**Three-axis linear gantry for pick and place**

**Who needs it and why**
- Builders of assembly and machine-loading cells. They want one ready-made handling unit that arrives complete with motors and all cables that move with it.
- The customer supplies stand, gripper, control cabinet and fence.

**What it must do**
- Payload 25 kg including gripper, accelerated at 5 m/s² on every axis.
- Strokes: 1,100 mm lengthwise (X), 760 mm crosswise (Y), 490 mm vertical (Z).
- Speeds: X 2 m/s, Y 0.74 m/s, Z 0.5 m/s.
- Repeatability at the tool ±0.1 mm.
- Duty: two shifts, greased without dismantling.

**Where it must fit**
- It is clamped on two parallel beams, centres 1,090 mm apart.
- The tool reaches at least 350 mm below the beams' top. Raised, it stands at least 80 mm above it, and nothing else may hang into the work space.
- Floor space 2.0 m along the beams by 1.8 m across.
- Travelling parts stay within 200 mm outside each beam's centre line, because conveyors pass there.
- Mass at most 120 kg, for the cell builder's hoist.

**What it connects to**
- Gripper plate: 25 mm centring spigot, four M6 screws on 42 × 28 mm.
- Cabinet: 400 V servo drives, single-cable motors, M23 hybrid connectors.

**Environment and safety**
- Indoors, 5 to 40 °C, with dust and dry chips falling from above.
- Fenced cell, stop category 1 to EN 60204-1.
- If power fails at full speed, the load must not drop and an overrun must not break the structure.

**Business**
- 400 units a year.
- Works cost at most €9,000 a unit, without cabinet.
- Processes and suppliers are open.

# The design

**What the loads come to**

I plan on a ram of about 10 kg and a loaded bridge of about 84 kg. Lifting is the hard case for Z: 35 kg × 9.81 = 343 N to hold, 518 N at 5 m/s². X needs 84 × 5 = 420 N, and about 80 N more for what turns. Y moves about 42 kg, so 210 N, and about 170 N for screw, pulleys and rotor. At its lowest, the tool face is 613 mm below the middle of the saddle, so 125 N of payload inertia at the tool face makes 77 N m there. Each 100 mm that the load's centre hangs lower adds 12.5 N m.

**A ram that leaves the work space**

A fixed vertical beam with a moving slide would hang at least 350 mm into the work space all the time. I turn it round: the slide stays on the saddle, and the frame, screw and motor travel. The tool then runs from 393 mm below the beams' top to 97 mm above it. The price is that the Z motor is lifted too.

The bridge is a 145 × 65 profile standing on its narrow edge, so the ram passes in front of it. With 580 N in the middle of 1,090 mm it sags about 0.03 mm (I ≈ 6.8 × 10⁶ mm⁴). Lying flat it would sag about six times as much.

**X: two belts, one motor**

A screw loses on speed. With a 20 mm lead, 2 m/s takes 6,000 rpm, and a screw that long whirls far below this. So each base module has a 46 mm wide AT5 belt with steel cords.

Two servos, one per side, would need no shaft between them. But one drive stack reaches 410 mm outside its beam, and 410 + 1,090 + 410 = 1,910 mm breaks the 1.8 m limit. It also costs a second motor, gearbox and drive. I take one motor and a connecting shaft. The 60 × 2 aluminium tube is 840 mm long; even the full 32 N m twists it by only 0.11 mm at the belt, not counting the elastomer couplings.

A pulley of 41 teeth advances 205 mm a turn. With a 5:1 gearbox, 2 m/s is 2,930 rpm at the motor. The 6 N m servo gives 870 N rated, against the 500 N needed.

**Y: a screw with its motor folded back**

At 0.74 m/s a 20 × 20 ball screw turns at 2,220 rpm, which I estimate at 80% of its whirling speed. It needs no gearbox and is stiffer than a belt. An in-line motor and mount would end about 300 mm outside the beam, over the 200 mm limit. A 1:1 belt drive with 160 mm centres lays the motor alongside the bridge. The 2.8 N m motor gives 750 N against about 380 N.

**Z: lead, motor and brake**

A 16 × 10 screw runs at 3,000 rpm for 0.5 m/s, about half its whirling speed. A 5 mm lead would halve the holding torque but run at the limit. Rated thrust is 1.27 N m × 2π / 0.01 m × 0.9 ≈ 715 N, against 518 N plus what the rotor takes. Holding needs 343 × 0.01 / 2π = 0.55 N m; the spring-applied brake gives 1.8 N m.

The 77 N m spreads over four size 15 runner blocks, 68 mm apart along the rails. That is about 570 N each, and such blocks carry several kN.

**Frames and guides: extrusions with rolled-in rails**

Base profiles, bridge, ram, covers and trays are 6063 extrusions. At 400 gantries the base profile alone uses 1,235 m a year, which pays for a die, and slots and screw ports come free. Steel in the two base profiles and the bridge would add about 39 kg (7.6 dm³ × 5.15 kg) and break the mass limit.

All six rails lie in milled grooves whose lips are rolled down on dovetail feet. Screwed rails would need about 107 screws at a 60 mm pitch. X has one size 20 rail per module, since the bridge ties the two together. Y and Z have two rails each.

**Other made pieces**

Drive, follower and idler heads and bridge brackets are cut from extrusions, so most of their shape needs no milling. Carriages (Y's and Z's from extruded sections), end blocks and saddle plates are milled 6061, because bearing seats, rail datums and dowel holes need it. Pulley shafts are turned C45. Shelf and chain carriers are laser-cut, folded steel. Small guides with cores are moulded in acetal.

**Keeping dust out**

A 0.3 mm stainless strip covers each base module. It lies on magnet strips and passes through the carriage over two gliders. Y and Z have aluminium covers with a slot on each side, closed by steel-corded polyurethane strips that travel with the carriage.

**Overruns and power failure**

The X brake holds 6 × 5 = 30 N m at the pulleys. If it fails, 84 × 2² / 2 = 168 J arrives, plus about 32 J from rotating parts. Two 135 J buffers meet it 10 mm past the stroke. Y has no brake and coasts onto its ring buffers.

Behind each X buffer, a stop block passes the blow to the head at the profile's end. A plain block 55 mm wide would bear on only 74 mm² of the idler head, beside its window and axle slot. The 11.5 kN that I expect would press there with about 155 MPa, close to yield. So the block has two ears and two legs that fill free pockets in the profile and raise the area to 192 mm². The legs take about a third of the force: 3.8 kN on 54 mm², or 70 MPa, which is the highest pressure.

**Bought parts and cables**

Motors, gearbox, rails, blocks, screws, bearings, belts, buffers and chains are bought. Each motor takes one hybrid cable for power, encoder and brake. X's comes straight from the cabinet. Y's and Z's are 12.5 mm thick; Y's passes one energy chain and Z's passes three. The tightest chain bends at 107 mm, 8.6 times the cable's diameter. The Y and Z supply connectors are coded differently, so they can't be swapped.

**Assembly and service**

Both base modules are built and set parallel, and then the connecting shaft goes in from the side. X drive, tray and bridge follow, then the ram, already built, and last the chains and cables. Two screws draw each idler outward to tension the X belt. One jack screw tensions the Y belt. Y and Z each have one nipple for ball nut and four blocks, reached through a hole in the frame. The bridge's hole faces up, where chips would fall in, so a rubber plug closes it and is pulled out for greasing. Its shank ends inside the 4 mm wall, because the runner blocks pass 2.5 mm behind it.

**Check against the brief**

- Payload and 5 m/s²: met, on X and Y by rated thrust. Z is the tightest: lifting takes about 90% of its rated torque, before the friction of seals and strips, but only in short bursts, and its drive allows a peak of 1,500 N.
- Strokes: met, 1,100 / 760 / 490 mm.
- Speeds: X and Z met, 2,930 and 3,000 rpm on 3,000 rpm motors. Y isn't shown: 80% of whirling speed is the usual limit, and mine is an estimate. It must be worked out for the chosen screw; Y's margin to whirling is then to be tested.
- Repeatability ±0.1 mm: to be tested. There is no linear scale. 10 K of warming alone adds 0.1 mm over 900 mm of Y screw, so this and the X gearbox's play must be summed first.
- Two-shift life: to be tested, once the lives of guides, screws and belts are worked out and the cable is rated for 8.6 diameters. Greasing without dismantling: met, by nipples on every carriage.
- Beam centres: met, 1,090 mm.
- Tool height: met, 393 mm below and 97 mm above; only the ram enters the work space. The X motor's adapter reaches 19 mm below the beams' top, but outside the near beam.
- Floor space: met, 1,796 × 1,621 mm with the Y chain fully out. The cabinet's plug on the X motor adds about 60 mm across.
- Travelling parts: met, 169 mm outside the near beam and 118 mm outside the far one.
- Mass: planned at 90 kg, but adding up the pieces gives about 103 kg. Met on either figure; to be weighed.
- Gripper and cabinet interfaces: met, 25 mm bore and four M6 threads on 42 × 28 mm; 400 V single-cable motors with M23.
- Temperature and dust: to be tested.
- Stop category 1: to be tested with the customer's cabinet.
- Power failure: the Z brake holds the load with a factor of 3.3. The X overrun is missed as drawn. Overruns are to be tested, on X only once the buffer is changed and its force is known, as below, and on Y and Z once their ring buffers' force is worked out.
- Cost: not costed; quotes must show the €9,000 before release. One X motor, extrusions and rolled-in rails serve it.

Weak spots, all open except the last, which the brief's fence covers:

- With the saddle at one end, one X buffer may see about 134 of its 135 J. Its foam then bulges and lifts the belt, so belt and tension must be checked after a full crash. The masses are estimates, so a larger buffer is needed.
- The full 134 J would press on the idler head with more than the 11.5 kN that I expect. About 25 kN would bring the head to 155 MPa, close to yield. The buffer's force at 134 J isn't known yet, and must be shown to stay below that before the X overrun is tested.
- Two buffers at 11.5 kN stop about 100 kg at 230 m/s². With the ram down, the payload then puts 25 × 230 × 0.613 ≈ 3,500 N m on it, about 26 kN on each Z block and far more than they carry. The new buffer must also be longer and softer.
- In an emergency stop the Y cover can bend about 1.8 mm and brush its carriage. The gap is 1 mm, so it must grow or the cover be stiffened.
- The connecting shaft's couplings have no guard and rely on the fence.

design.py (build123d, millimetres) builds the pieces and their assembly, and ends with product, the parts list, where each made piece names the folder of its shop programs. Part 1 of 4:

FILE: design.py
"""Three-axis gantry: two belt modules on one shaft (X), a ball-screw bridge (Y) and a travelling ball-screw ram (Z)."""

import math
from collections import defaultdict
from contextlib import contextmanager
from types import SimpleNamespace as Sizes

from build123d import *


# ---------------------------------------------------------------- Layout
STAND = 133
SPAN = 1090  # between the base modules
X_RANGE, Y_RANGE, Z_RANGE = (-550, 550), (-360, 400), (-260, 230)  # buffers lie 10 mm (X) or at least two screw leads further
PAYLOAD, ACCELERATION = 25, 5  # kg, m/s2
LEAD_IN = 0.5  # chamfer on seats, spigots and shaft ends
EDGE_BREAK = 0.3  # on cut edges that a hand or a cable meets
SLIP, TIGHT = 0.03, 0.01  # off a spigot that slips in; on a shaft under a bearing (k5)
END_FLOAT = 1.5  # behind a floating bearing, for the tolerance of the screw's length and its warming
BEARING_NIP = 0.2  # a fixed bearing (0 to 0.12 under its width) stands so far proud of its seat, and is clamped there
DOWEL, DOWEL_LONG = 5, 16  # ISO 2338
LID, SHEET, PLATE, HEAVY_PLATE = 1.52, 1.9, 3.04, 4.76  # stock gauges for 1.5, 2, 3 and 5

# ---------------------------------------------------------------- Standard parts
PITCH = {3: 0.5, 4: 0.7, 5: 0.8, 6: 1, 8: 1.25}
CLEAR = {3: 3.4, 4: 4.5, 5: 5.5, 6: 6.6, 8: 9}
COUNTERBORE = {3: 6.2, 4: 7.8, 5: 9.5, 6: 11, 8: 14}
CAP_HEAD = {3: 5.5, 4: 7, 5: 8.5, 6: 10, 8: 13}
BUTTON_HEAD = {3: 5.7, 4: 7.6, 5: 9.5, 6: 10.5}
CAP_KEY = {3: 2.5, 4: 3, 5: 4, 6: 5, 8: 6}
SMALL_KEY = {3: 2, 4: 2.5, 5: 3, 6: 4}
BEARINGS = {  # bore, over the inner ring, outside, width
    "608": (8, 12.5, 22, 7), "6001": (12, 17.1, 28, 8), "6004": (20, 27, 42, 12),
    "3201": (12, 18, 32, 15.9), "3202": (15, 21, 35, 15.9)}
CIRCLIPS = {20: Sizes(groove=19, wide=1.3, thick=1.2, outside=25), 12: Sizes(groove=11.5, wide=1.1, thick=1, outside=15),
            8: Sizes(groove=7.6, wide=0.9, thick=0.8, outside=11)}  # DIN 471
GUIDE_20 = Sizes(wide=20, high=20, foot=4, block_wide=44, top=30, block_long=75, bolt=5, bolts=(18, 16), thread=7.5)
GUIDE_15 = Sizes(wide=15, high=16, foot=3, block_wide=34, top=24, block_long=58, bolt=4, bolts=(13, 13), thread=6)
BALL_RETURN = 8  # cap on each end of a runner block, with a grease port on top
DOVETAIL = Sizes(undercut=1, land=1, lip=0.5, track=2, play=0.02)  # a rail's foot, and the rolled lips of its seat
BELT_PITCH, BELT_BACK, TOOTH_HIGH, CORD_LINE = 5, 1.5, 1.2, 0.61  # AT5
T_SLOT = Sizes(lip=2.5, wide=12, deep=9, nut_high=5, nut_long=16, reach=8)  # for M6 slot nuts
STRUT, STRUT_CORE, STRUT_CAP = 30, 6.8, 3
NIPPLE, NIPPLE_LONG = 4, 3.5  # shank of a DIN 3405 drive-in grease nipple
GREASE_PLUG = Sizes(hole=9, tight=0.2, long=3.5, head=12, high=2.5)  # shorter than the bridge's wall, as runner blocks pass behind it

# ---------------------------------------------------------------- X: belt modules
X_LONG, X_SIZE, X_BEVEL = 1544, 80, 4
X_HALF, X_MID = X_SIZE / 2, X_LONG / 2
X_SLOTS, X_SENSOR_GROOVE = (23, 46), 61
X_MOUTH = 42  # top slot
X_RAIL_Z, X_RETURN_TOP = 22, 17  # rail seat, and roof of the belt's return chamber
X_FLOOR = X_RAIL_Z + GUIDE_20.foot
X_PORTS = [(y, z) for y in (-32.5, 32.5) for z in (9, 67)]  # screw ports
HEAD_LONG, HEAD_GRIP, IDLER_HEAD_LONG, TENSION_PLATE, TENSION_SINK = 101, 88, 92, 12, 6.5
PULLEY_X, IDLER_X, AXIS_Z = -54, 46, 41
WINDOW_HIGH = 72  # room for a pulley in a head
X_TEETH, X_BELT_WIDE, X_PULLEY_WIDE = 41, 46, 50  # 205 mm a turn
X_RIM, Y_RIM = Sizes(thick=1.5, seat=56, d=69), Sizes(thick=2, seat=42, d=56)  # pressed-on flanges that track the belts
RIM_TIGHT = 0.08
SHAFT, _, X_BEARING_D, X_BEARING_WIDE = BEARINGS["6004"]
X_SEAT = X_BEARING_D - 0.02  # N7; both rings are tight, so these bearings have C3 clearance
SHAFT_COLLAR, SEAT_SHOULDER, BEARING_OUT = 26, 36, 38.5
SPACER = BEARING_OUT - X_BEARING_WIDE - X_PULLEY_WIDE / 2
CIRCLIP = CIRCLIPS[SHAFT]
X_KEY = Sizes(wide=6, long=36, floor=6.5, roof=12.8)  # DIN 6885
GEAR_KEY = Sizes(wide=6, long=18, floor=6.5, roof=12.8, at=-14)  # DIN 6885
AXLE_HALF, TENSION_Y, IDLER_WEB = 35.6, 30.5, 12
LID_BOLTS = [(y, z) for y in (-33, 33) for z in (19, 57)]
FLANGE_BOLTS = (33, 17)
STRIP = Sizes(wide=48, thick=0.3, over=100, ramp=(68, 171), radius=250)
MAGNET = Sizes(wide=3, thick=1.5)  # under each edge of the cover strip
GLIDER = Sizes(long=12, high=4, edge=3.5, at=52, sunk=0.5)  # lifts the cover strip clear of the carriage
STRIP_CLAMP = Sizes(long=26, wide=70, drive=88, idler=80, bolts=(6, 28.5))
CARRIAGE = Sizes(long=260, wide=78, top=100, table=81.5, channel=89, channel_wide=50, body=78, blocks=52,
                 bolts=(100, 32), dowel=(70, 32), rebate=12, rebate_z=96.5, block_seat=82)
NOSE = Sizes(start=96, under=43, lip=71)  # each end of a carriage: it beds a belt clamp and meets the buffer
BELT_CLAMP = Sizes(long=42, high=8, at=101, bolt=10, teeth=8)
DEFLECTOR = Sizes(long=60, under=80.6, top=99.5, wall=2.5, draft=1.5, heel=1)  # the heel leans 3.6 degrees where the mould shuts off
STOP = Sizes(long=22, wide=55, high=45, bolt=16, grip=12, buffer_z=22,
             ear=34, ear_z=(28.5, 34.5), leg=(21, 28.5), leg_z=(-6, 5))  # in free pockets of the profile
X_BUFFER = Sizes(d=45, long=55, plate=5, stud=8, stud_long=20)  # the nose passes over the rail, so a strike plate loads the whole face
X_RAIL_START = STOP.long + X_BUFFER.long + X_BUFFER.plate + 2

# ---------------------------------------------------------------- X: drive and connecting shaft
HUB, SHELL_LONG, SHELL_BOLT, SHELL_SEAT, SHELL_GAP = 56, 20, 17, 10, 0.5
JOURNAL_END, DRIVE_HUB = 62, (44, 84)  # from the middle of a module
COUPLING = Sizes(d=66, start=42, neck=26, root=36, jaws=4, jaw=18, gap=20, spider=15, spider_bore=30, eye=38, jaw_angle=23)  # for a size 28 spider
TUBE, TUBE_WALL = 60, 2
TUBE_END = Sizes(body=42, shoulder=45, long=97, seat=25, floor=49, cone_start=77, cone=(44, 49), slit=2, slit_deep=43, play=0.3)
TUBE_END_AT = COUPLING.root + COUPLING.gap - COUPLING.jaw
TUBE_LONG = SPAN - 2 * (COUPLING.start + TUBE_END_AT + TUBE_END.shoulder)
CONE = Sizes(at=81, long=14, d=(45, 48.5))  # spreads the tube end
GEAR_FLANGE_LONG, GEAR_FLANGE_GRIP = 48, 10
GEARBOX = Sizes(ratio=5, d=80, pilot=60, square=16, ear=6, long=74, rear_pilot=50, bolts=32, rear_bolts=23, hub=40, split=50)
MOTOR_ADAPTER = Sizes(wide=120, long=58, grip=10, collet=(16, 41))

# ---------------------------------------------------------------- Servo motors
X_MOTOR = Sizes(wide=116, long=190, flange=14, pilot=95, circle=130, bolt=8, shaft=24, shaft_long=50, step=150, shield=25, stack=125, brake=90, socket=147, aim=0)
Y_MOTOR = Sizes(wide=82, long=197, flange=9, pilot=50, circle=95, bolt=6, shaft=14, shaft_long=30, step=140, shield=25, stack=140, brake=0, socket=175, aim=202)
Z_MOTOR = Sizes(wide=58, long=138, flange=8, pilot=40, circle=63, bolt=4, shaft=9, shaft_long=20, step=73, socket=98, aim=180,
                shield=15, stack=75, brake=45)  # stator and magnets run from the front shield to the stack's end
PILOT_HIGH = 2.5
ENCODER, BRAKE = Sizes(d=36, long=22, back=14), Sizes(long=24, gap=2)
SOCKET = Sizes(rise=27, d=26, elbow=28, nose=18, thread=23, stub=20, stub_long=8)  # M23 hybrid
PLUG_D, PLUG_LONG, CABLE = 27, 78, 12.5

# ---------------------------------------------------------------- Y and Z: ball-screw modules
Y = Sizes(name="Y", wide=145, high=65, long=1170, at=545, guide=GUIDE_20, rail_y=44, rail_z=14, slot=18, trough=(23, 4),
          wall=4, eaves=51, ports=((61.5, 8.5), (63, 57.5)), pins=(28.5, 8), bolt=6, grip=23, bolt_long=35, fixed_long=32, pilot=56,
          fixed="3202", floating="6001", locknut=(25, 5), journal=12, journal_long=34, screw=20, lead=20, nut=(36, 60), bead=9.5,
          carriage=190, blocks=55, deck=54.5, housing=(21.5, 10), wing=3.5, block_screws=(12, 10), retainer=(16.5, 16.5), way_plug=(6, 5),
          mount_bolts=(28, 22), mount_bolt=5, lube=617, buffer=Sizes(d=40, bore=29, long=28, seat=6),
          retainer_plate=Sizes(thick=PLATE, rim=5, screws="Cap"))
Z = Sizes(name="Z", wide=110, high=50, long=680, at=357, guide=GUIDE_15, rail_y=34, rail_z=10, slot=14, trough=(19, 4),
          wall=2.5, eaves=39.5, ports=((46.5, 7), (47, 44)), pins=(22, 4.5), bolt=5, grip=20, bolt_long=30, fixed_long=25, pilot=40,
          fixed="3201", floating="608", locknut=(22, 4), journal=10, journal_long=38, screw=16, lead=10, nut=(28, 45), bead=6.5,
          carriage=128, blocks=34, deck=42.5, housing=(16.5, 8), wing=2.5, block_screws=(10, 8), retainer=(13, 12.5), way_plug=(5, 4),
          mount_bolts=(22, 13), mount_bolt=4, lube=297, buffer=Sizes(d=36, bore=23, long=12, seat=3),
          retainer_plate=Sizes(thick=3.42, rim=5.3, screws="Countersunk"))  # its screws lie flush, as the buffer lands on them
FLOATING_LONG = 30
END_PIN, END_PIN_LONG = 4, 12  # ISO 2338, two between a frame and each end block
RAIL_GAP = 1  # at each end, so that the end blocks seat on the frame alone
DATUM_EDGE = 3  # on a carriage, for the runner blocks of its -Y rail
CLAMP_GROOVE = Sizes(low=4, high=8.5, deep=4)
COVER = Sizes(thick=2.5, bead_y=14, pin=3, pin_long=12, gap=0.3)
PIN_SLOT = Sizes(long=4, wide=COVER.pin + 0.04, deep=COVER.pin_long / 2 + 0.5, mouth=0.3)  # takes up the scatter of the cover pins' distance
SEAL = Sizes(thick=1, inset=3, play=0.6, shoe=8, radius=6, pocket=11, cheek=1.6, lap=9, wall=2.2, draft=1)  # travelling strips
GUIDE_GATE = Sizes(at=8, relief=0.6)  # a strip guide's gate, and the room for its vestige in the end block
TONGUE = Sizes(z=5.9, thick=2, long=8, groove=1, play=0.1)  # plugs a strip guide into the frame
BUFFER_TIGHT = 0.5
GREASE = Sizes(gallery=3.3, riser=2.5, drop=2, groove=8)  # ways in a carriage; a ball nut's groove, from its inner end
SCREW_THREAD_END, SCREW_TAIL, NUT_KEYWAY = 5, 3, 2
NUT_NIP = 0.1  # a ball nut stands so far proud of its seat, and its retainer clamps it
RETAINER_BOLT = 4
STOP_SLEEVE = Sizes(d=34, bore=25, seat=20, tight=0.08)
TOOL_FACE = Sizes(pilot=25, bolts=(21, 14))
SIDE_DRIVE = Sizes(centres=160, back=57, front=240, wide=92, deep=49.5, floor=8, wall=5, end_wall=9, lap=17,
                   teeth=32, belt=16, pulley_at=6, pulley_long=32, hub=34, hub_long=10, set_z=12, key_z=17, take_up=3)
NUT_PLATE = Sizes(bed=5, back=42, front=58, top=40, eye=40, play=0.3, jack_z=32, jack_grip=4.5)
CLAMP_RING = Sizes(thick=5, eye=29, bolts=16)
LID_SCREWS = [(-33, 40), (33, 40), (0, 24)]
SCREW_KEY, MOTOR_KEY = Sizes(wide=4, long=20, floor=3.5, roof=7.8), Sizes(wide=5, long=20, floor=4, roof=9.3)  # DIN 6885
Z_MOUNT = Sizes(long=65, wide=54, flange=8, bore=34, eye=27, grip=23, coupling_at=24, coupling_long=35, clamp_x=10, clamps=(30, 53))

# ---------------------------------------------------------------- Bridge and saddle
Y_BACK, Y_START, Y_AXIS = 784, -5, 220
Y_TOP = Y_AXIS + Y.wide / 2
ADAPTER = Sizes(thick=15, tongue=164, reach=140, bolt_x=62, bolt_y=(50, 130), grip=7)
BRACKET_Z = CARRIAGE.top + ADAPTER.thick
BRACKET = Sizes(long=160, high=150, foot=9, wall=6, starts=(30, 940), foot_bolts=(20, 100), back_bolts=(30, 130), back_y=29)
SADDLE = Sizes(wide=160, y_plate=18, z_plate=17, crown=102, crown_half=43, eaves=76, bolts=(68, 58), grip=10)
Z_BACK = Y_BACK + Y.high + 1 + SADDLE.y_plate + SADDLE.z_plate + 1 + Z.high
Z_AXIS, Z_TOP = Y_START + Y.at, Y_AXIS + Z.at

# ---------------------------------------------------------------- Trays, chains and their carriers
TRAY = Sizes(high=65, floor=14, wall=2, rib=16.5, grip=4, fin_pitch=20)
TIE_HOLE, TIE_PITCH = 4.5, 11  # pairs of holes for cable ties
X_TRAY = Sizes(start=227, long=1455, wide=126, middle=-109, z=X_SLOTS[0] + STRUT / 2, arms=(332, 908, 1416), fins=3, ties=(15, 480), lanes=(-10, 30))
Y_TRAY = Sizes(start=352, long=840, wide=100, middle=695, z=Y_AXIS - Y.wide / 2, arms=(387, 1117), fins=1, ties=(60,), lanes=(-10,))
X_ARM, Y_ARM, POST, Z_STRUT, Z_STRUT_START, Z_STRUT_Z = 131, 137, 193, 246, 468, 523
Y_ARM_TAIL = 50  # bears up against the underside of the bridge
ANGLE = Sizes(leg=30, wall=4, wide=28, bolt=15)
FRAME_CLAMP = Sizes(long=20, wide=17, high=12, bolt=9, heel=13, relief=0.5)
LINK = Sizes(pitch=55.5, high=49.4, side=9, pin=12, bar=(15, 40), bar_thick=5.5, play=0.2, swing=31)
CHAIN_END = Sizes(high=50, mouth=56, long=30, post=15, bolt=39, grip=22, face_bolt=18, comb=-14, ties=(44, 20))
X_CHAIN = Sizes(name="x", kind="Wide", wide=110, radius=118, links=20, pivot=868, reach=-77)
Y_CHAIN = Sizes(name="y", kind="Narrow", wide=72, radius=107, links=15, pivot=612, reach=32)
X_CHAIN_Z, Y_CHAIN_Z = (tray.z + TRAY.floor + CHAIN_END.high / 2 for tray in (X_TRAY, Y_TRAY))
SHELF_Z = X_CHAIN_Z + 2 * X_CHAIN.radius - CHAIN_END.high / 2
DRIVER_Z = Y_CHAIN_Z + 2 * Y_CHAIN.radius - CHAIN_END.high / 2
Z_CHAIN = Sizes(name="z", kind="Narrow", wide=72, radius=111, links=15, pivot=DRIVER_Z + CHAIN_END.mouth,
                reach=Z_STRUT_Z + CHAIN_END.bolt - DRIVER_Z - CHAIN_END.mouth)
Z_CHAIN_X, Z_CHAIN_Y = Z_BACK + STRUT + CHAIN_END.high / 2 - 2 * Z_CHAIN.radius, 676
SHELF = Sizes(lip_x=-146, lip=20, joggle_x=-20, joggle=20, flange=28, half=156, flange_y=(-8, 208), bolt_x=14,
              bolt_y=(86, 164), combs=(-113, -55), comb_y=10, comb_pitch=13, tie=(-116, 138))  # from the back of the bridge
TIE_MOUNT = Sizes(long=30, wide=15, high=9, grip=4, slot=10)  # keeps the cable off the edge of the shelf
DRIVER = Sizes(long=191, wide=134, middle=653, deep=52, toe=16, relief=8, bolts=(-41, 32), bolt_z=-29, chain_gap=4)
CABLE_TAB = Sizes(root=-15.5, lean=20, long=38, wide=24, tie=30, relief=(10, 3.5))  # from the middle of the Z chain
DRIVER_X = Y_BACK + Y.high + 1 - HEAVY_PLATE
DRIVER_BRACKET_BOLTS = [(x, 83) for x in (-17, 30, 58)]
CLINCH_HOLE = 8.7  # for M6 self-clinching nuts
CABLE_LANE = 22  # the two cables, from the middle of the X chain

EAST, WEST, NORTH, SOUTH, UP, DOWN = (1, 0, 0), (-1, 0, 0), (0, 1, 0), (0, -1, 0), (0, 0, 1), (0, 0, -1)
BOTH = (-1, 1)
STANDING = (Align.CENTER, Align.CENTER, Align.MIN)
HANGING = (Align.CENTER, Align.CENTER, Align.MAX)
CUT = Mode.SUBTRACT


# ================================================================ Features
def facing(at, out, along=None):
    """A place whose Z points along out, and whose X points along `along`."""
    return Plane(origin=at, x_dir=along, z_dir=out).location


def four(x, y, z=0):
    return [(a * x, b * y, z) for a in BOTH for b in BOTH]


def both_sides(half):
    """An outline from its right half."""
    return [*half, *((-u, v) for u, v in reversed(half) if u)]


def outline(points, mode=Mode.ADD):
    Polygon(*points, align=None, mode=mode)


def patch(u0, u1, v0, v1, radius=0, mode=Mode.ADD):
    with Locations(((u0 + u1) / 2, (v0 + v1) / 2)):
        if radius:
            RectangleRounded(abs(u1 - u0), abs(v1 - v0), radius, mode=mode)
        else:
            Rectangle(abs(u1 - u0), abs(v1 - v0), mode=mode)


def block(x0, x1, y0, y1, z0, z1, mode=Mode.ADD):
    with Locations(((x0 + x1) / 2, (y0 + y1) / 2, (z0 + z1) / 2)):
        Box(abs(x1 - x0), abs(y1 - y0), abs(z1 - z0), mode=mode)


def boss(spots, out, d, high, mode=Mode.ADD):
    with Locations(*(facing(at, out) for at in spots)):
        Cylinder(d / 2, high, align=STANDING, mode=mode)


def clipped_square(wide, corner):
    h = wide / 2
    return both_sides([(h - corner, -h), (h, corner - h), (h, h - corner), (h - corner, h)])


def half_section(outside, inside=None):
    """The face to revolve about Z, from lists of (diameter, z) with z rising."""
    inside = inside or [(0, outside[0][1]), (0, outside[-1][1])]
    return Face(Wire.make_polygon([(d / 2, 0, z) for d, z in dict.fromkeys([*outside, *reversed(inside)])]))


def barrel(d, z0, z1, edge=LEAD_IN):
    """A diameter with both ends chamfered; a negative edge makes it a bore."""
    return [(d - 2 * edge, z0), (d, z0 + abs(edge)), (d, z1 - abs(edge)), (d - 2 * edge, z1)]


def sink(spots, out, *steps):
    """Stepped holes into the face that looks along out; steps are (diameter, depth)."""
    cutter = Solid.revolve(half_section([(d, -depth) for d, depth in reversed(steps)]), 360, Axis.Z)
    with Locations(*(facing(at, out) for at in spots)):
        add(cutter, mode=CUT)


def drilled(spots, out, d, depth):
    sink(spots, out, (d, 0), (d, depth))


def tapped(spots, out, d, depth):
    """Blind threads, drilled three pitches deeper."""
    core, floor = round(d - PITCH[d], 1), depth + 3 * PITCH[d]
    sink(spots, out, (d, 0), (d, depth), (core, depth), (core, floor), (0, floor + 0.3 * core))


def counterbored(spots, out, d, through, grip):
    sink(spots, out, (COUNTERBORE[d], 0), (COUNTERBORE[d], through - grip), (CLEAR[d], through - grip), (CLEAR[d], through))


def countersunk(spots, out, d, through):
    """For ISO 10642 heads."""
    sink(spots, out, (2.24 * d, 0), (CLEAR[d], (2.24 * d - CLEAR[d]) / 2), (CLEAR[d], through))


def seat(spots, out, d, depth):
    """An H7 bore with a lead-in."""
    sink(spots, out, (d + 2 * LEAD_IN, 0), (d, LEAD_IN), (d, depth))


def doweled(spots, out, d=DOWEL, depth=DOWEL_LONG / 2):
    """Blind reamed holes."""
    sink(spots, out, (d + 0.6, 0), (d, 0.3), (d, depth + 0.5), (d - 0.2, depth + 0.5), (d - 0.2, depth + 1.5), (0, depth + 1.5 + 0.3 * (d - 0.2)))


def reamed(spots, out, d, depth):
    """Holes that are reamed down to the drill's point."""
    sink(spots, out, (d + 0.6, 0), (d, 0.3), (d, depth), (d - 0.2, depth), (0, depth + 0.3 * (d - 0.2)))


def folded(middle, thick, radius=None):
    """The section of a bent sheet, from the corners of its middle line."""
    radius, corners = radius or thick, [Vector(p) for p in middle]
    ways = [(b - a).normalized() for a, b in zip(corners, corners[1:])]
    pairs = list(zip([ways[0], *ways], [*ways, ways[-1]]))
    shifts = [Vector(UP).cross(a + b) * (thick / 2 / (1 + a.dot(b))) for a, b in pairs]
    face = Face(Wire.make_polygon([p - s for p, s in zip(corners, shifts)] + [p + s for p, s in zip(corners, shifts)][::-1]))
    for corner, shift, (a, b) in list(zip(corners, shifts, pairs))[1:-1]:
        inward = shift if a.cross(b).Z > 0 else -shift
        for at, r in ((corner + inward, radius), (corner - inward, radius + thick)):
            face = face.fillet_2d(r, [face.vertices().sort_by_distance(at)[0]])
    return face


def cut_edges(sheet):
    """The outline and the cut-outs of a bent sheet, on both its sides; round holes are left out."""
    sides = [sheet.faces().filter_by(lambda face: face.normal_at().Z * side > 0.999).sort_by(SortBy.AREA)[-1] for side in BOTH]
    faces, edges = sheet.faces(), []
    for face in sides:
        for edge in face.edges():
            beyond = next(other for other in faces if other != face and edge in other.edges())
            if beyond.normal_at(edge @ 0.5).dot(face.normal_at(edge @ 0.5)) < 0.999:
                edges.append(edge)
            elif beyond not in sides:
                sides.append(beyond)
    return [edge for edge in edges if not edge.is_closed]


def t_slot(mouth):
    """A slot into the face v = 0."""
    t = T_SLOT
    return both_sides([(3.5, -t.deep), (t.wide / 2, 2.5 - t.deep), (t.wide / 2, -t.lip), (mouth / 2, -t.lip), (mouth / 2, 0)])


def rail_foot(g):
    """The right half of a rail's dovetail foot."""
    return [(g.wide / 2, 0), (g.wide / 2, DOVETAIL.land), (g.wide / 2 - DOVETAIL.undercut, g.foot)]


def rail_seat(g, y, z, rolled):
    """A groove milled to the rail's width; two rollers then run along it and press its lips into the dovetail."""
    d = DOVETAIL
    with Locations((y, z)):
        if not rolled:
            return patch(-(g.wide + d.play) / 2, (g.wide + d.play) / 2, 0, g.foot, mode=CUT)
        outline(both_sides(rail_foot(g)), CUT)
        with GridLocations(g.wide + 2 * d.lip + d.track, 0, 2, 1):
            outline(both_sides([(0, g.foot - d.undercut * (g.foot - d.land) / d.track), (d.track / 2, g.foot)]), CUT)


def flange_profile(rim):
    """A pulley's flange, bevelled on the belt's side."""
    return [(rim.d, 0), *barrel(rim.d, 0, rim.thick, rim.thick / 2)[2:]], [(rim.seat, 0), *barrel(rim.seat, 0, rim.thick, -LEAD_IN)[2:]]


def tip_radius(teeth):
    return teeth * BELT_PITCH / math.tau - CORD_LINE


def toothed_section(teeth):
    """AT5 pulley stock."""
    with BuildSketch() as s:
        Circle(tip_radius(teeth))
        with PolarLocations(tip_radius(teeth), teeth):
            outline([(-TOOTH_HIGH, -1.3), (0, -1.85), (0, 1.85), (-TOOTH_HIGH, 1.3)], CUT)
    return s.sketch


def sectors(count, angle, start, z):
    """Evenly spaced sectors that reach past a coupling's rim."""
    with BuildSketch(Plane.XY.offset(z)) as s:
        with PolarLocations(0, count, start):
            outline([(0, 0), *((COUPLING.d / 2 + 1, side * (COUPLING.d / 2 + 1) * math.tan(math.radians(angle / 2))) for side in BOTH)])
    return s.sketch


def key_outline(key, z):
    """A parallel key on the +Y side of a shaft along Z."""
    with BuildSketch(Plane((0, key.floor, z), x_dir=UP, z_dir=NORTH)) as s:
        SlotOverall(key.long, key.wide)
    return s.sketch


def shell_bolts(y, z):
    return [(side * SHELL_BOLT, y, z) for side in BOTH]


def shell_bed(z0):
    """Half of a hub cut away for a clamp shell, with its two threads."""
    block(-HUB, HUB, 0, HUB, z0, z0 + SHELL_LONG, CUT)
    drilled(shell_bolts(0, z0 + SHELL_LONG / 2), NORTH, 6, HUB / 2)


# ================================================================ X: belt module
BELT_UNDER = AXIS_Z + tip_radius(X_TEETH)
BELT_OVER = BELT_UNDER + BELT_BACK
CLAMP_BED = BELT_UNDER - BELT_CLAMP.high
X_NECK = X_MOUTH - 2
X_BLOCK_TOP = X_RAIL_Z + GUIDE_20.top
X_BLOCK_BOLTS = [(end * CARRIAGE.blocks + x, y) for end in BOTH for x, y, _ in four(*GUIDE_20.bolts)]
BELT_BOLTS = [a * BELT_CLAMP.at + b * BELT_CLAMP.bolt for a in BOTH for b in BOTH]
X_DOWELS = [(side * CARRIAGE.dowel[0], side * CARRIAGE.dowel[1]) for side in BOTH]


def x_outline():
    """The square of a base module, bevelled along its upper edges."""
    with BuildSketch() as s:
        outline(both_sides([(X_HALF, 0), (X_HALF, X_SIZE - X_BEVEL), (X_HALF - X_BEVEL, X_SIZE)]))
        fillet(s.vertices(), 1.5)
    return s.sketch


def x_section(rolled):
    with BuildSketch() as s:
        add(x_outline())
        outline(both_sides([(20, X_FLOOR), (20, 19.5), (29, 19.5), (29, 31), (37, 31), (37, 38), (29, 38), (29, 54), (34.5, 54), (34.5, 61), (28, 62.5),
                            (28, 71.5), (37, 72.5), (37, 75), (35, 77), (X_MOUTH / 2, 77), (X_MOUTH / 2, X_SIZE)]), CUT)
        rail_seat(GUIDE_20, 0, X_RAIL_Z, rolled)
        patch(-X_MOUTH / 2 - MAGNET.wide, X_MOUTH / 2 + MAGNET.wide, X_SIZE - MAGNET.thick, X_SIZE, mode=CUT)
        patch(-27.5, 27.5, 3, X_RETURN_TOP, 2, CUT)
        for side in BOTH:
            with Locations(*(Location((side * X_HALF, z), -90 * side) for z in X_SLOTS)):
                outline(t_slot(6.4), CUT)
            patch(side * (X_HALF - 3), side * X_HALF, X_SENSOR_GROOVE - 2, X_SENSOR_GROOVE + 2, mode=CUT)
        with Locations(*X_PORTS):
            Circle(2.5, mode=CUT)
    return s.sketch


def make_x_profile(rolled=True):
    with BuildPart() as p:
        extrude(Plane.YZ * x_section(rolled), X_LONG)
        for x, out in ((0, WEST), (X_LONG, EAST)):
            drilled([(x, y, z) for y, z in X_PORTS], out, 6, 16)
        drilled([(x, side * STOP.bolt, X_FLOOR) for x in (STOP.long / 2, X_LONG - STOP.long / 2) for side in BOTH], UP, 5, X_FLOOR - X_RETURN_TOP)
    return p.part


def head_section(idler=False):
    with BuildSketch() as s:
        add(x_outline())
        with Locations((0, AXIS_Z)):
            RectangleRounded(X_PULLEY_WIDE + 2, WINDOW_HIGH, 2, mode=CUT)
            if idler:
                RectangleRounded(2 * AXLE_HALF + 0.8, SHAFT + 0.3, 0.4, mode=CUT)  # the axle slides here
                with GridLocations(X_SIZE, 28, 2, 2):
                    Rectangle(2, 2.5, mode=CUT)
        with Locations(*X_PORTS):
            Circle(CLEAR[6] / 2, mode=CUT)
    return s.sketch


def strip_clamp_bolts(x, z):
    return [(x + u, v, z) for u, v, _ in four(*STRIP_CLAMP.bolts)]


def make_drive_head():
    with BuildPart() as p:
        extrude(Plane.YZ * head_section(), -HEAD_LONG)
        drilled([(-HEAD_LONG, y, z) for y, z in X_PORTS], WEST, COUNTERBORE[6], HEAD_LONG - HEAD_GRIP)
        tapped([(-HEAD_LONG, y, z) for y, z in LID_BOLTS], WEST, 3, 6)
        seat([(PULLEY_X, -X_HALF, AXIS_Z)], SOUTH, X_SEAT, X_HALF + BEARING_OUT)  # both 6004 bearings
        drilled([(PULLEY_X, -X_HALF, AXIS_Z)], SOUTH, SEAT_SHOULDER, X_SIZE)
        drilled([(PULLEY_X + u, -X_HALF, AXIS_Z + v) for u, v, _ in four(*FLANGE_BOLTS)], SOUTH, 6, X_SIZE)
        tapped(strip_clamp_bolts(-STRIP_CLAMP.drive, X_SIZE), UP, 3, 4.6)
    return p.part


def make_follower_head():
    with BuildPart() as p:
        add(make_drive_head())
        mirror(about=Plane.XZ, mode=Mode.REPLACE)
    return p.part


def make_head_lid():
    with BuildPart() as p:
        with BuildSketch():
            add(x_outline())
        extrude(amount=PLATE)
        countersunk([(u, v, PLATE) for u, v in LID_BOLTS], UP, 3, PLATE)
    return p.part


BEARING_COVER = 5


def make_bearing_cover():
    with BuildPart() as p:
        with BuildSketch():
            RectangleRounded(X_SIZE, 50, 5)
        extrude(amount=BEARING_COVER)
        boss([(0, 0, 0)], DOWN, X_SEAT - 0.2, X_HALF - BEARING_OUT)
        drilled([(0, 0, BEARING_OUT - X_HALF)], DOWN, SEAT_SHOULDER, 4)
        drilled(four(*FLANGE_BOLTS, BEARING_COVER), UP, CLEAR[6], BEARING_COVER)
    return p.part


def make_idler_head():
    with BuildPart() as p:
        extrude(Plane.YZ * head_section(idler=True), IDLER_HEAD_LONG)
        tapped(strip_clamp_bolts(STRIP_CLAMP.idler, X_SIZE), UP, 3, 4.6)
    return p.part


TENSION_BOLTS = [(side * TENSION_Y, AXIS_Z) for side in BOTH]


def make_tension_plate():
    with BuildPart() as p:
        with BuildSketch():
            add(x_outline())
        extrude(amount=TENSION_PLATE)
        counterbored([(u, v, TENSION_PLATE) for u, v in X_PORTS + TENSION_BOLTS], UP, 6, TENSION_PLATE, TENSION_PLATE - TENSION_SINK)
    return p.part


SEAT_D = SHAFT + TIGHT
JOURNAL = [(SEAT_D - 2, -JOURNAL_END), (SEAT_D, 1 - JOURNAL_END), (SEAT_D, BEARING_OUT), (SHAFT_COLLAR, BEARING_OUT)]
DRIVE_SHAFT = ([*JOURNAL, (SHAFT_COLLAR, DRIVE_HUB[0]), *barrel(HUB, *DRIVE_HUB)],
               [(0, -JOURNAL_END), (0, DRIVE_HUB[0] + 8), (SHAFT, DRIVE_HUB[0] + 8), *barrel(SHAFT, *DRIVE_HUB, -LEAD_IN)[2:]])
FOLLOWER_SHAFT = ([*JOURNAL, *barrel(SHAFT_COLLAR, 0, BEARING_OUT + 3)[2:]], None)
SHAFT_GROOVES = [-BEARING_OUT - CIRCLIP.wide]
IDLER_OUT = IDLER_WEB + X_BEARING_WIDE
IDLER_AXLE = ([(SEAT_D - 2, -AXLE_HALF), (SEAT_D, 1 - AXLE_HALF), (SEAT_D, -IDLER_WEB), (SHAFT_COLLAR, -IDLER_WEB),
               (SHAFT_COLLAR, IDLER_WEB), (SEAT_D, IDLER_WEB), (SEAT_D, AXLE_HALF - 1), (SEAT_D - 2, AXLE_HALF)], None)
AXLE_GROOVES = [-IDLER_OUT - CIRCLIP.wide, IDLER_OUT]
PULLEY_BORE = barrel(SHAFT + SLIP, -X_PULLEY_WIDE / 2, X_PULLEY_WIDE / 2, -LEAD_IN)
IDLER_SEATS = barrel(X_SEAT, -X_PULLEY_WIDE / 2, X_PULLEY_WIDE / 2, -LEAD_IN)
IDLER_BORE = [*IDLER_SEATS[:2], (X_SEAT, -IDLER_WEB), (SEAT_SHOULDER, -IDLER_WEB), (SEAT_SHOULDER, IDLER_WEB), (X_SEAT, IDLER_WEB), *IDLER_SEATS[2:]]
PULLEY_SPACER = (barrel(SHAFT_COLLAR, 0, SPACER, 0), barrel(SHAFT + 0.2, 0, SPACER, 0))


def circlip_grooves(starts, shaft=SHAFT):
    clip = CIRCLIPS[shaft]
    for z in starts:
        revolve(half_section(barrel(shaft + 1, z, z + clip.wide, 0), barrel(clip.groove, z, z + clip.wide, 0)), mode=CUT)


def make_turned(profile):
    with BuildPart() as p:
        revolve(half_section(*profile))
    return p.part


def make_drive_shaft():
    with BuildPart() as p:
        revolve(half_section(*DRIVE_SHAFT))
        circlip_grooves(SHAFT_GROOVES)
        extrude(key_outline(X_KEY, 0), X_KEY.wide, mode=CUT)
        shell_bed(DRIVE_HUB[1] - SHELL_LONG)
    return p.part


def make_follower_shaft():
    with BuildPart() as p:
        revolve(half_section(*FOLLOWER_SHAFT))
        circlip_grooves(SHAFT_GROOVES)
        extrude(key_outline(X_KEY, 0), X_KEY.wide, mode=CUT)
    return p.part


def make_idler_axle():
    with BuildPart() as p:
        revolve(half_section(*IDLER_AXLE))
        circlip_grooves(AXLE_GROOVES)
        drilled([(0, SHAFT, side * TENSION_Y) for side in BOTH], NORTH, 6, 2 * SHAFT)
    return p.part


def make_x_pulley():
    with BuildPart() as p:
        extrude(toothed_section(X_TEETH), X_PULLEY_WIDE / 2 - X_RIM.thick, both=True)
        Cylinder((X_RIM.seat + RIM_TIGHT) / 2, X_PULLEY_WIDE)
        revolve(half_section(PULLEY_BORE), mode=CUT)
        block(0, X_KEY.roof, -X_KEY.wide / 2, X_KEY.wide / 2, -X_PULLEY_WIDE, X_PULLEY_WIDE, CUT)
    return p.part


def make_idler():
    with BuildPart() as p:
        extrude(toothed_section(X_TEETH), X_PULLEY_WIDE / 2 - X_RIM.thick, both=True)
        Cylinder((X_RIM.seat + RIM_TIGHT) / 2, X_PULLEY_WIDE)
        revolve(half_section(IDLER_BORE), mode=CUT)
    return p.part


def make_x_pulley_flange():
    return make_turned(flange_profile(X_RIM))


def make_pulley_spacer():
    return make_turned(PULLEY_SPACER)


def x_carriage_section():
    c, neck = CARRIAGE, X_NECK / 2
    with BuildSketch() as s:
        outline(both_sides([(neck, NOSE.under), (neck, c.table - 1), (neck + 1, c.table), (c.wide / 2, c.table), (c.wide / 2, c.top),
                            (c.channel_wide / 2, c.top), (c.channel_wide / 2, c.channel)]))
    return s.sketch


GREASE_Z = (CARRIAGE.table + CARRIAGE.channel) / 2
GREASE_X = [end * (CARRIAGE.blocks - (GUIDE_20.block_long - BALL_RETURN) / 2) for end in BOTH]


def make_x_carriage():
    c = CARRIAGE
    with BuildPart() as p:
        extrude(Plane.YZ * x_carriage_section(), c.long / 2, both=True)
        block(-NOSE.start, NOSE.start, -c.wide, c.wide, 0, X_BLOCK_TOP, CUT)
        for end in BOTH:
            with BuildSketch(Plane.XY.offset(NOSE.lip)):  # the belt is laid in and clamped through this window
                patch(end * c.body, end * c.long, -c.channel_wide / 2, c.channel_wide / 2, 5.1)
            extrude(amount=c.top, mode=CUT)
            block(end * c.body, end * (BELT_CLAMP.at + BELT_CLAMP.long / 2), -c.wide, c.wide, CLAMP_BED, NOSE.lip, CUT)
            block(end * (c.long / 2 - c.rebate), end * c.long, -c.wide, c.wide, c.rebate_z, c.top, CUT)
        counterbored([(x, y, c.channel) for x, y in X_BLOCK_BOLTS], UP, GUIDE_20.bolt, c.channel - X_BLOCK_TOP, c.block_seat - X_BLOCK_TOP)
        drilled([(x, 0, CLAMP_BED) for x in BELT_BOLTS], UP, 5, CLAMP_BED - NOSE.under)
        tapped([(end * GLIDER.at, 0, c.channel) for end in BOTH], UP, 3, 6)
        tapped(four(*c.bolts, c.top), UP, 6, 11)
        tapped(four((c.long - c.rebate) / 2, c.bolts[1], c.rebate_z), UP, 3, 6)
        doweled([(x, y, c.top) for x, y in X_DOWELS], UP)
        reamed([(x, -c.wide / 2, GREASE_Z) for x in GREASE_X], SOUTH, NIPPLE, 37.5)  # a grease way to each runner block
        sink([(x, 0, X_BLOCK_TOP) for x in GREASE_X], DOWN, (4.2, 0), (4.2, GREASE_Z - X_BLOCK_TOP), (0, GREASE_Z - X_BLOCK_TOP + 1.25))
    return p.part


def make_belt_clamp():
    """Lies teeth up behind the lip of a carriage's nose, which takes the belt's pull."""
    b = BELT_CLAMP
    with BuildPart() as p:
        Box(b.long, X_BELT_WIDE, b.high, align=HANGING)
        with GridLocations(BELT_PITCH, 0, b.teeth, 1):
            Box(3.4, X_BELT_WIDE, TOOTH_HIGH, align=HANGING, mode=CUT)
        drilled([(side * b.bolt, 0, 0) for side in BOTH], UP, CLEAR[5], b.high)
    return p.part


def make_belt_plate():
    with BuildPart() as p:
        with BuildSketch():
            RectangleRounded(BELT_CLAMP.long, X_NECK, 2)
            with GridLocations(2 * BELT_CLAMP.bolt, 0, 2, 1):
                Circle(CLEAR[5] / 2, mode=CUT)
        extrude(amount=HEAVY_PLATE)
    return p.part


def make_x_belt():
    # An open length with both ends on the carriage. Its teeth are left off
    r, centres = tip_radius(X_TEETH), X_LONG + IDLER_X - PULLEY_X
    with BuildPart() as p:
        with BuildSketch(Plane.XZ):
            with Locations((PULLEY_X + centres / 2 - X_MID, AXIS_Z)):
                SlotCenterToCenter(centres, 2 * (r + BELT_BACK))
                SlotCenterToCenter(centres, 2 * r, mode=CUT)
            patch(-CARRIAGE.body - 1, CARRIAGE.body + 1, AXIS_Z, X_SIZE, mode=CUT)
        extrude(amount=X_BELT_WIDE / 2, both=True)
        drilled([(x, 0, BELT_OVER) for x in BELT_BOLTS], UP, CLEAR[5], 5)
    return p.part


def make_cover_strip():
    """Made flat, and drawn as the gliders lift it: 120 MPa in the wave. Hard-rolled 301 is magnetic."""
    low, high = X_SIZE + STRIP.thick / 2, CARRIAGE.channel + GLIDER.high + STRIP.thick / 2
    crest, foot = STRIP.ramp
    line = [(-X_MID - STRIP.over, low), (-foot, low), (-crest, high), (crest, high), (foot, low), (X_MID + STRIP.over, low)]
    with BuildPart() as p:
        extrude(Plane.XZ * folded(line, STRIP.thick, STRIP.radius), STRIP.wide / 2, both=True)
    return p.part


def make_magnet_strip():
    with BuildPart() as p:
        Box(X_LONG - 2, MAGNET.wide, MAGNET.thick, align=HANGING)
    return p.part


def make_strip_glider():
    g = GLIDER
    with BuildPart() as p:
        with BuildSketch(Plane.XZ):
            with BuildLine():
                Polyline((-g.long / 2, g.edge), (-g.long / 2, 0), (g.long / 2, 0), (g.long / 2, g.edge))
                ThreePointArc((g.long / 2, g.edge), (0, g.high), (-g.long / 2, g.edge))
            make_face()
        extrude(amount=CARRIAGE.channel_wide / 2 - 0.3, both=True)
        head = 2.24 * 3 + 2 * g.sunk
        sink([(0, 0, g.high)], UP, (head, 0), (CLEAR[3], (head - CLEAR[3]) / 2), (CLEAR[3], g.high))
    return p.part


def make_strip_clamp():
    with BuildPart() as p:
        with BuildSketch():
            RectangleRounded(STRIP_CLAMP.long, STRIP_CLAMP.wide, 1.5)
        extrude(amount=SHEET)
        drilled(strip_clamp_bolts(0, SHEET), UP, CLEAR[3], SHEET)
    return p.part


DEFLECTOR_BOLTS = [(-CARRIAGE.rebate / 2, side * CARRIAGE.bolts[1], DEFLECTOR.top) for side in BOTH]


def deflector_body(wall=0):
    """The deflector's outside, or with a wall the room under it."""
    d, back = DEFLECTOR, -CARRIAGE.rebate - 2 * wall
    top = CARRIAGE.rebate_z if wall else d.top
    with BuildPart() as p:
        with BuildSketch(Plane.XY.offset(d.under)):
            patch(back, d.long - wall, wall - CARRIAGE.wide / 2, CARRIAGE.wide / 2 - wall)
        extrude(amount=top - d.under, taper=d.draft)
        with BuildSketch(Plane.XZ):
            outline([(9 - wall, d.top), (12 - 0.6 * wall, 94 - wall), (52 - 0.4 * wall, 92 - wall), (d.long, 86 - 1.3 * wall), (d.long, d.top)])
        extrude(amount=CARRIAGE.wide, both=True, mode=CUT)
        if wall:
            fillet(p.edges().filter_by(lambda edge: edge.center().Z > d.under + 0.1 and edge.center().X > -CARRIAGE.rebate), wall / 2)
    return p.part


def make_strip_deflector():
    with BuildPart() as p:
        add(deflector_body())
        add(deflector_body(DEFLECTOR.wall), mode=CUT)
        with BuildSketch(Plane.XZ):
            outline([(-20, DEFLECTOR.under), (DEFLECTOR.heel, DEFLECTOR.under), (0, CARRIAGE.rebate_z), (-20, CARRIAGE.rebate_z)])
        extrude(amount=CARRIAGE.wide, both=True, mode=CUT)
        countersunk(DEFLECTOR_BOLTS, UP, 3, DEFLECTOR.top - CARRIAGE.rebate_z)
    return p.part


def make_stop_block():
    """Wider than the window of the head behind it, which takes the blow. Ears and legs spread it above and below the idler's axle slot."""
    with BuildPart() as p:
        Box(STOP.long, STOP.wide, STOP.high, align=STANDING)
        block(-STOP.long / 2, STOP.long / 2, -STOP.ear, STOP.ear, *STOP.ear_z)
        for side in BOTH:
            block(-STOP.long / 2, STOP.long / 2, side * STOP.leg[0], side * STOP.leg[1], *STOP.leg_z)
        counterbored([(0, side * STOP.bolt, STOP.high) for side in BOTH], UP, 5, STOP.high, STOP.grip)
        drilled([(STOP.long / 2, 0, STOP.buffer_z)], EAST, X_BUFFER.stud, STOP.long)
    return p.part


# ================================================================ X: connecting shaft and drive
HUB_LONG = COUPLING.root + COUPLING.jaw
JAW_PITCH = 360 / COUPLING.jaws
TUBE_BORE = TUBE - 2 * TUBE_WALL
COUPLING_HUB = ([*barrel(HUB, 0, HUB_LONG)[:2], (HUB, COUPLING.neck), *barrel(COUPLING.d, COUPLING.neck, HUB_LONG)],
                [*barrel(SHAFT + TIGHT, 0, HUB_LONG, -LEAD_IN)[:2], (SHAFT + TIGHT, COUPLING.root), (COUPLING.eye, COUPLING.root), (COUPLING.eye, HUB_LONG)])
TUBE_PLUG = ([*barrel(COUPLING.d, 0, TUBE_END.body), (TUBE - TUBE_WALL, TUBE_END.body), (TUBE - TUBE_WALL, TUBE_END.shoulder),
              (TUBE_BORE - TUBE_END.play, TUBE_END.shoulder), *barrel(TUBE_BORE - TUBE_END.play, 0, TUBE_END.long, 1)[2:]],
             [(COUPLING.eye, 0), (COUPLING.eye, COUPLING.jaw), (COUNTERBORE[8], COUPLING.jaw), (COUNTERBORE[8], TUBE_END.seat), (CLEAR[8], TUBE_END.seat),
              (CLEAR[8], TUBE_END.floor), (TUBE_END.cone[0], TUBE_END.floor), (TUBE_END.cone[0], TUBE_END.cone_start), (TUBE_END.cone[1], TUBE_END.long)])
SPREADER_CONE = ([(CONE.d[0], 0), (CONE.d[1], CONE.long), (CONE.d[1], CONE.long + 2)], barrel(8, 0, CONE.long + 2, 0))


def make_coupling_hub():
    with BuildPart() as p:
        revolve(half_section(*COUPLING_HUB))
        extrude(sectors(COUPLING.jaws, JAW_PITCH - COUPLING.jaw_angle, JAW_PITCH / 2, COUPLING.root), COUPLING.jaw, mode=CUT)
        shell_bed(0)
    return p.part


def make_tube_end():
    with BuildPart() as p:
        revolve(half_section(*TUBE_PLUG))
        extrude(sectors(COUPLING.jaws, JAW_PITCH - COUPLING.jaw_angle, 0, 0), COUPLING.jaw, mode=CUT)
        with Locations((0, 0, TUBE_END.long)), PolarLocations(0, 2, 0, 180):
            Box(TUBE, TUBE_END.slit, TUBE_END.slit_deep, align=HANGING, mode=CUT)
    return p.part


def make_spreader_cone():
    return make_turned(SPREADER_CONE)


def make_connecting_tube():
    return make_turned((barrel(TUBE, 0, TUBE_LONG, 0), barrel(TUBE_BORE, 0, TUBE_LONG, 0)))


def make_clamp_shell():
    with BuildPart() as p:
        with BuildSketch():
            Circle(HUB / 2)
            Circle(SHAFT / 2, mode=CUT)
            patch(-HUB, HUB, -HUB, SHELL_GAP, mode=CUT)
        extrude(amount=SHELL_LONG / 2 - SHELL_GAP, both=True)
        counterbored(shell_bolts(HUB / 2, 0), NORTH, 6, HUB / 2, SHELL_SEAT)
    return p.part


def make_keyed_shell():
    with BuildPart() as p:
        add(make_clamp_shell())
        block(-GEAR_KEY.wide / 2, GEAR_KEY.wide / 2, 0, GEAR_KEY.roof, -SHELL_LONG, SHELL_LONG, CUT)
    return p.part


DRIVE_SHELL_Z = DRIVE_HUB[1] - SHELL_LONG / 2

def make_gearbox_flange():
    with BuildPart() as p:
        with BuildSketch():
            outline(clipped_square(X_SIZE, 2))
        extrude(amount=GEAR_FLANGE_LONG)
        boss([(0, 0, 0)], DOWN, X_SEAT - SLIP, X_HALF - BEARING_OUT)
        seat([(0, 0, GEAR_FLANGE_LONG)], UP, GEARBOX.pilot, GEAR_FLANGE_LONG - 3)
        drilled([(0, 0, GEAR_FLANGE_LONG)], UP, SEAT_SHOULDER, X_SIZE)
        counterbored(four(*FLANGE_BOLTS, GEAR_FLANGE_LONG), UP, 6, GEAR_FLANGE_LONG, GEAR_FLANGE_GRIP)
        tapped(four(GEARBOX.bolts, GEARBOX.bolts, GEAR_FLANGE_LONG), UP, 6, 12)
        drilled(shell_bolts(X_HALF, DRIVE_SHELL_Z - X_HALF), NORTH, 10.5, X_HALF - SHELL_SEAT)  # ways to the clamp screws
    return p.part


def motor_bolts(motor, z):
    return four(motor.circle / math.sqrt(8), motor.circle / math.sqrt(8), z)


def make_motor_adapter():
    a = MOTOR_ADAPTER
    with BuildPart() as p:
        with BuildSketch():
            outline(clipped_square(a.wide, 6))
        extrude(amount=a.long)
        seat([(0, 0, a.long)], UP, X_MOTOR.pilot, a.long - a.grip)
        seat([(0, 0, 0)], DOWN, GEARBOX.rear_pilot, a.grip)
        drilled(four(GEARBOX.rear_bolts, GEARBOX.rear_bolts, a.long), UP, CLEAR[5], a.long)
        tapped(motor_bolts(X_MOTOR, a.long), UP, X_MOTOR.bolt, 18)
        drilled([(a.collet[0], -a.wide / 2, a.collet[1])], SOUTH, 10.5, a.wide / 2)  # way to the collet's screw from below
    return p.part


def make_gearbox():
    g = GEARBOX
    with BuildPart() as p:
        with BuildSketch():
            outline(clipped_square(X_SIZE + 0.4, 2))
        extrude(amount=g.square)
        boss(four(g.bolts + 3, g.bolts + 3, g.ear), UP, 18.8, g.square, CUT)
        boss([(0, 0, 0)], UP, g.d - SLIP, g.long)
        boss([(0, 0, 0)], DOWN, g.pilot - SLIP, 3)
        boss([(0, 0, g.long)], UP, g.rear_pilot - SLIP, 4)
        boss([(0, 0, g.split)], UP, g.hub + 0.1, g.long, CUT)
        boss([(0, 0, g.split)], DOWN, 25.1, g.long, CUT)
        drilled(four(g.bolts, g.bolts, g.ear), UP, CLEAR[6], g.ear)
        drilled(four(g.rear_bolts, g.rear_bolts, g.long), UP, 5, 12)
    return p.part


def make_gearbox_output():
    with BuildPart() as p:
        revolve(half_section([(SHAFT - 2, -34), (SHAFT, -33), (SHAFT, -3), (25, -3), (25, GEARBOX.split)]))
        extrude(key_outline(GEAR_KEY, GEAR_KEY.at), GEAR_KEY.wide, mode=CUT)
    return p.part


X_MOTOR_AT = GEARBOX.long + MOTOR_ADAPTER.long


def make_gearbox_input():
    """The sun gear's shaft, with the slit collet that grips the motor's."""
    with BuildPart() as p:
        revolve(half_section(barrel(GEARBOX.hub, GEARBOX.split + 0.5, X_MOTOR_AT - 8)))
        seat([(0, 0, X_MOTOR_AT - 8)], UP, X_MOTOR.shaft, X_MOTOR.shaft_long - 6)
        block(0, GEARBOX.hub, -0.75, 0.75, X_MOTOR_AT - 38, X_MOTOR_AT, CUT)
    return p.part


def make_spider():
    """Eight legs; a pip on each side of every leg keeps it in the middle of the gap."""
    c, pip = COUPLING, (COUPLING.gap - COUPLING.spider) / 2
    with BuildPart() as p:
        extrude(sectors(2 * c.jaws, JAW_PITCH / 2 - c.jaw_angle, JAW_PITCH / 4, pip), c.spider)
        boss([(0, 0, pip)], UP, c.eye - 0.4, c.spider)
        with PolarLocations((c.d + c.eye) / 4, 2 * c.jaws, JAW_PITCH / 4):
            Cylinder(2, c.gap, align=STANDING)
        boss([(0, 0, 0)], UP, c.d - 1, c.gap, Mode.INTERSECT)
        boss([(0, 0, 0)], UP, c.spider_bore, c.gap, CUT)
    return p.part


# ================================================================ Servo motors and plugs
def socket_place(motor):
    """The mouth of a motor's swivelling elbow."""
    return Pos(0, motor.wide / 2 + SOCKET.rise, motor.socket) * Rot(0, motor.aim, 0) * Pos(0, 0, SOCKET.elbow)


def rotor_profile(motor, play=0):
    drum, shaft = motor.wide / 2 + 10 * play, motor.shaft + play
    return [(shaft - 1, -motor.shaft_long), (shaft, LEAD_IN - motor.shaft_long), (shaft, motor.shield - play), (drum, motor.shield - play),
            (drum, motor.stack + play), (shaft, motor.stack + play), (shaft, motor.long - 25 + play)]


def stator_profile(motor):
    return barrel(0.85 * motor.wide, motor.shield, motor.stack, 0), barrel(motor.wide / 2 + 1, motor.shield, motor.stack, 0)


def encoder_profile(motor):
    """A hollow shaft at the front, the scanning board at the back."""
    end = motor.long - ENCODER.back
    return barrel(ENCODER.d, end - ENCODER.long, end, 0), [*barrel(motor.shaft + 0.1, end - ENCODER.long, end - 10, 0), (0, end - 10), (0, end)]


def brake_profile(motor):
    start = motor.stack + BRAKE.gap
    return barrel(motor.brake, start, start + BRAKE.long, 0), barrel(motor.shaft + 0.1, start, start + BRAKE.long, 0)


def motor_insides(motor):
    return {"stator": stator_profile(motor), "encoder": encoder_profile(motor), **({"brake": brake_profile(motor)} if motor.brake else {})}


def make_motor(motor):
    half, corner, head = motor.wide / 2, motor.circle / math.sqrt(8), CAP_HEAD[motor.bolt] / 2
    with BuildPart() as p:
        with BuildSketch():
            outline(clipped_square(motor.wide, motor.wide / 20))
        extrude(amount=motor.long)
        for start, end, inset in ((motor.flange, motor.step, head + 1.5), (motor.step, motor.long, head + 0.3)):
            with BuildSketch(Plane.XY.offset(start)):  # flutes along the corners, over the flange screws
                with PolarLocations(0, 4):
                    patch(corner - inset, motor.wide, corner - inset, motor.wide, inset)
            extrude(amount=end - start, mode=CUT)
        with BuildSketch(Plane.YZ):  # the encoder cap slopes and steps toward its end
            for side in BOTH:
                outline([(side * half * u, motor.long - half * v) for u, v in ((1, 0.4), (0.85, 0.25), (0.75, 0.25), (0.7, 0.1), (0.45, 0), (1, 0))])
        extrude(amount=half, both=True, mode=CUT)
        with BuildSketch(Plane.XZ):
            with Locations((0, motor.long - 2 * half)):
                Circle(2 * half)
            patch(-half, half, 0, motor.step)
        extrude(amount=half, both=True, mode=Mode.INTERSECT)
        for z in (motor.flange + 12, motor.step - 1):  # seams of the end shields
            with BuildSketch(Plane.XY.offset(z)):
                Rectangle(motor.wide + 2, motor.wide + 2)
                Rectangle(motor.wide - 1.2, motor.wide - 1.2, mode=CUT)
            extrude(amount=0.8, mode=CUT)
        drilled([(side * half * 0.4, half, motor.flange + 4) for side in BOTH], NORTH, motor.bolt + 1, 3)
        boss([(0, half - 3, motor.socket)], NORTH, SOCKET.d + 6, 8)
        boss([(0, half, motor.socket)], NORTH, SOCKET.d - 2, SOCKET.rise)
        with Locations(socket_place(motor)):
            add(make_turned((barrel(SOCKET.d, -SOCKET.elbow - 16, 0, 2), [(0, -SOCKET.elbow - 16), (0, -SOCKET.elbow - 12), *barrel(SOCKET.stub, -SOCKET.elbow - 12, 0, 0)])))
        drilled([(0, half + SOCKET.rise, motor.socket)], NORTH, SOCKET.stub - 2, SOCKET.rise)  # way for the motor's leads
        boss([(0, 0, 0)], DOWN, motor.pilot - SLIP, PILOT_HIGH)
        drilled(motor_bolts(motor, motor.flange), UP, CLEAR[motor.bolt], motor.flange)
        for outside in (rotor_profile(motor, 0.1), *(outside for outside, _ in motor_insides(motor).values())):
            revolve(half_section(outside), mode=CUT)
    return p.part


def make_rotor(motor):
    with BuildPart() as p:
        revolve(half_section(rotor_profile(motor)))
        if motor is Y_MOTOR:
            extrude(key_outline(MOTOR_KEY, -SIDE_DRIVE.key_z), MOTOR_KEY.wide, mode=CUT)
    return p.part


def pin_insert(z, out):
    """Eight pins, sunk in the mouth of an M23 barrel."""
    drilled([(0, 0, z)], out, SOCKET.thread - 4, 12)
    with Locations(facing((0, 0, z), out) * Pos(0, 0, -12)), PolarLocations(5.5, 8):
        Cylinder(0.9, 9, align=STANDING)


def make_motor_socket():
    s = SOCKET
    with BuildPart() as p:
        revolve(half_section([(s.stub, -s.stub_long), (s.stub, 0), (s.thread, 0), *barrel(s.thread, 0, s.nose)[2:]]))
        pin_insert(s.nose, UP)
    return p.part


def make_supply_socket():
    with BuildPart() as p:
        add(make_motor_socket())
        revolve(half_section(barrel(SOCKET.d + 1, 0, 5)))
        revolve(half_section(barrel(SOCKET.d, 5, 7, 0), barrel(SOCKET.thread - 2, 5, 7, 0)), mode=CUT)
    return p.part


def make_coupler():
    """The supply end of a motor cable: pins and an outside thread, for the female plug of the cabinet's cable."""
    s = SOCKET
    with BuildPart() as p:
        revolve(half_section([*barrel(s.thread, 0, s.nose)[:2], (s.thread, s.nose), *barrel(s.d, s.nose, 24), (s.stub, 24), (s.stub, 30), *barrel(PLUG_D, 30, PLUG_LONG, 1)]))
        pin_insert(0, DOWN)
    return p.part


def make_plug():
    s = SOCKET
    with BuildPart() as p:
        revolve(half_section([*barrel(PLUG_D, 0, 22, 1), (s.d - 3, 22), (s.d - 3, 25), *barrel(s.d - 1, 25, 60), (s.d - 4, 60), (s.d - 4, PLUG_LONG)]))
        with BuildSketch(Plane.XY.offset(62)):
            RegularPolygon(11.5, 6, major_radius=False)
        extrude(amount=13)
        drilled([(0, 0, 0)], DOWN, s.thread, s.nose + 1)
    return p.part


# ================================================================ Y and Z: ball-screw modules
def ports(m, x):
    return [(x, side * y, z) for y, z in m.ports for side in BOTH]


def cover_pins(m, x):
    return [(x, side * COVER.bead_y, m.high - m.bead / 2) for side in BOTH]


def end_pins(m, x):
    return [(x, side * m.pins[0], m.pins[1]) for side in BOTH]


def nipple_z(m):
    """The grease gun goes in between the rail and the carriage's wing."""
    return m.rail_z + (m.guide.high + m.guide.top) / 2
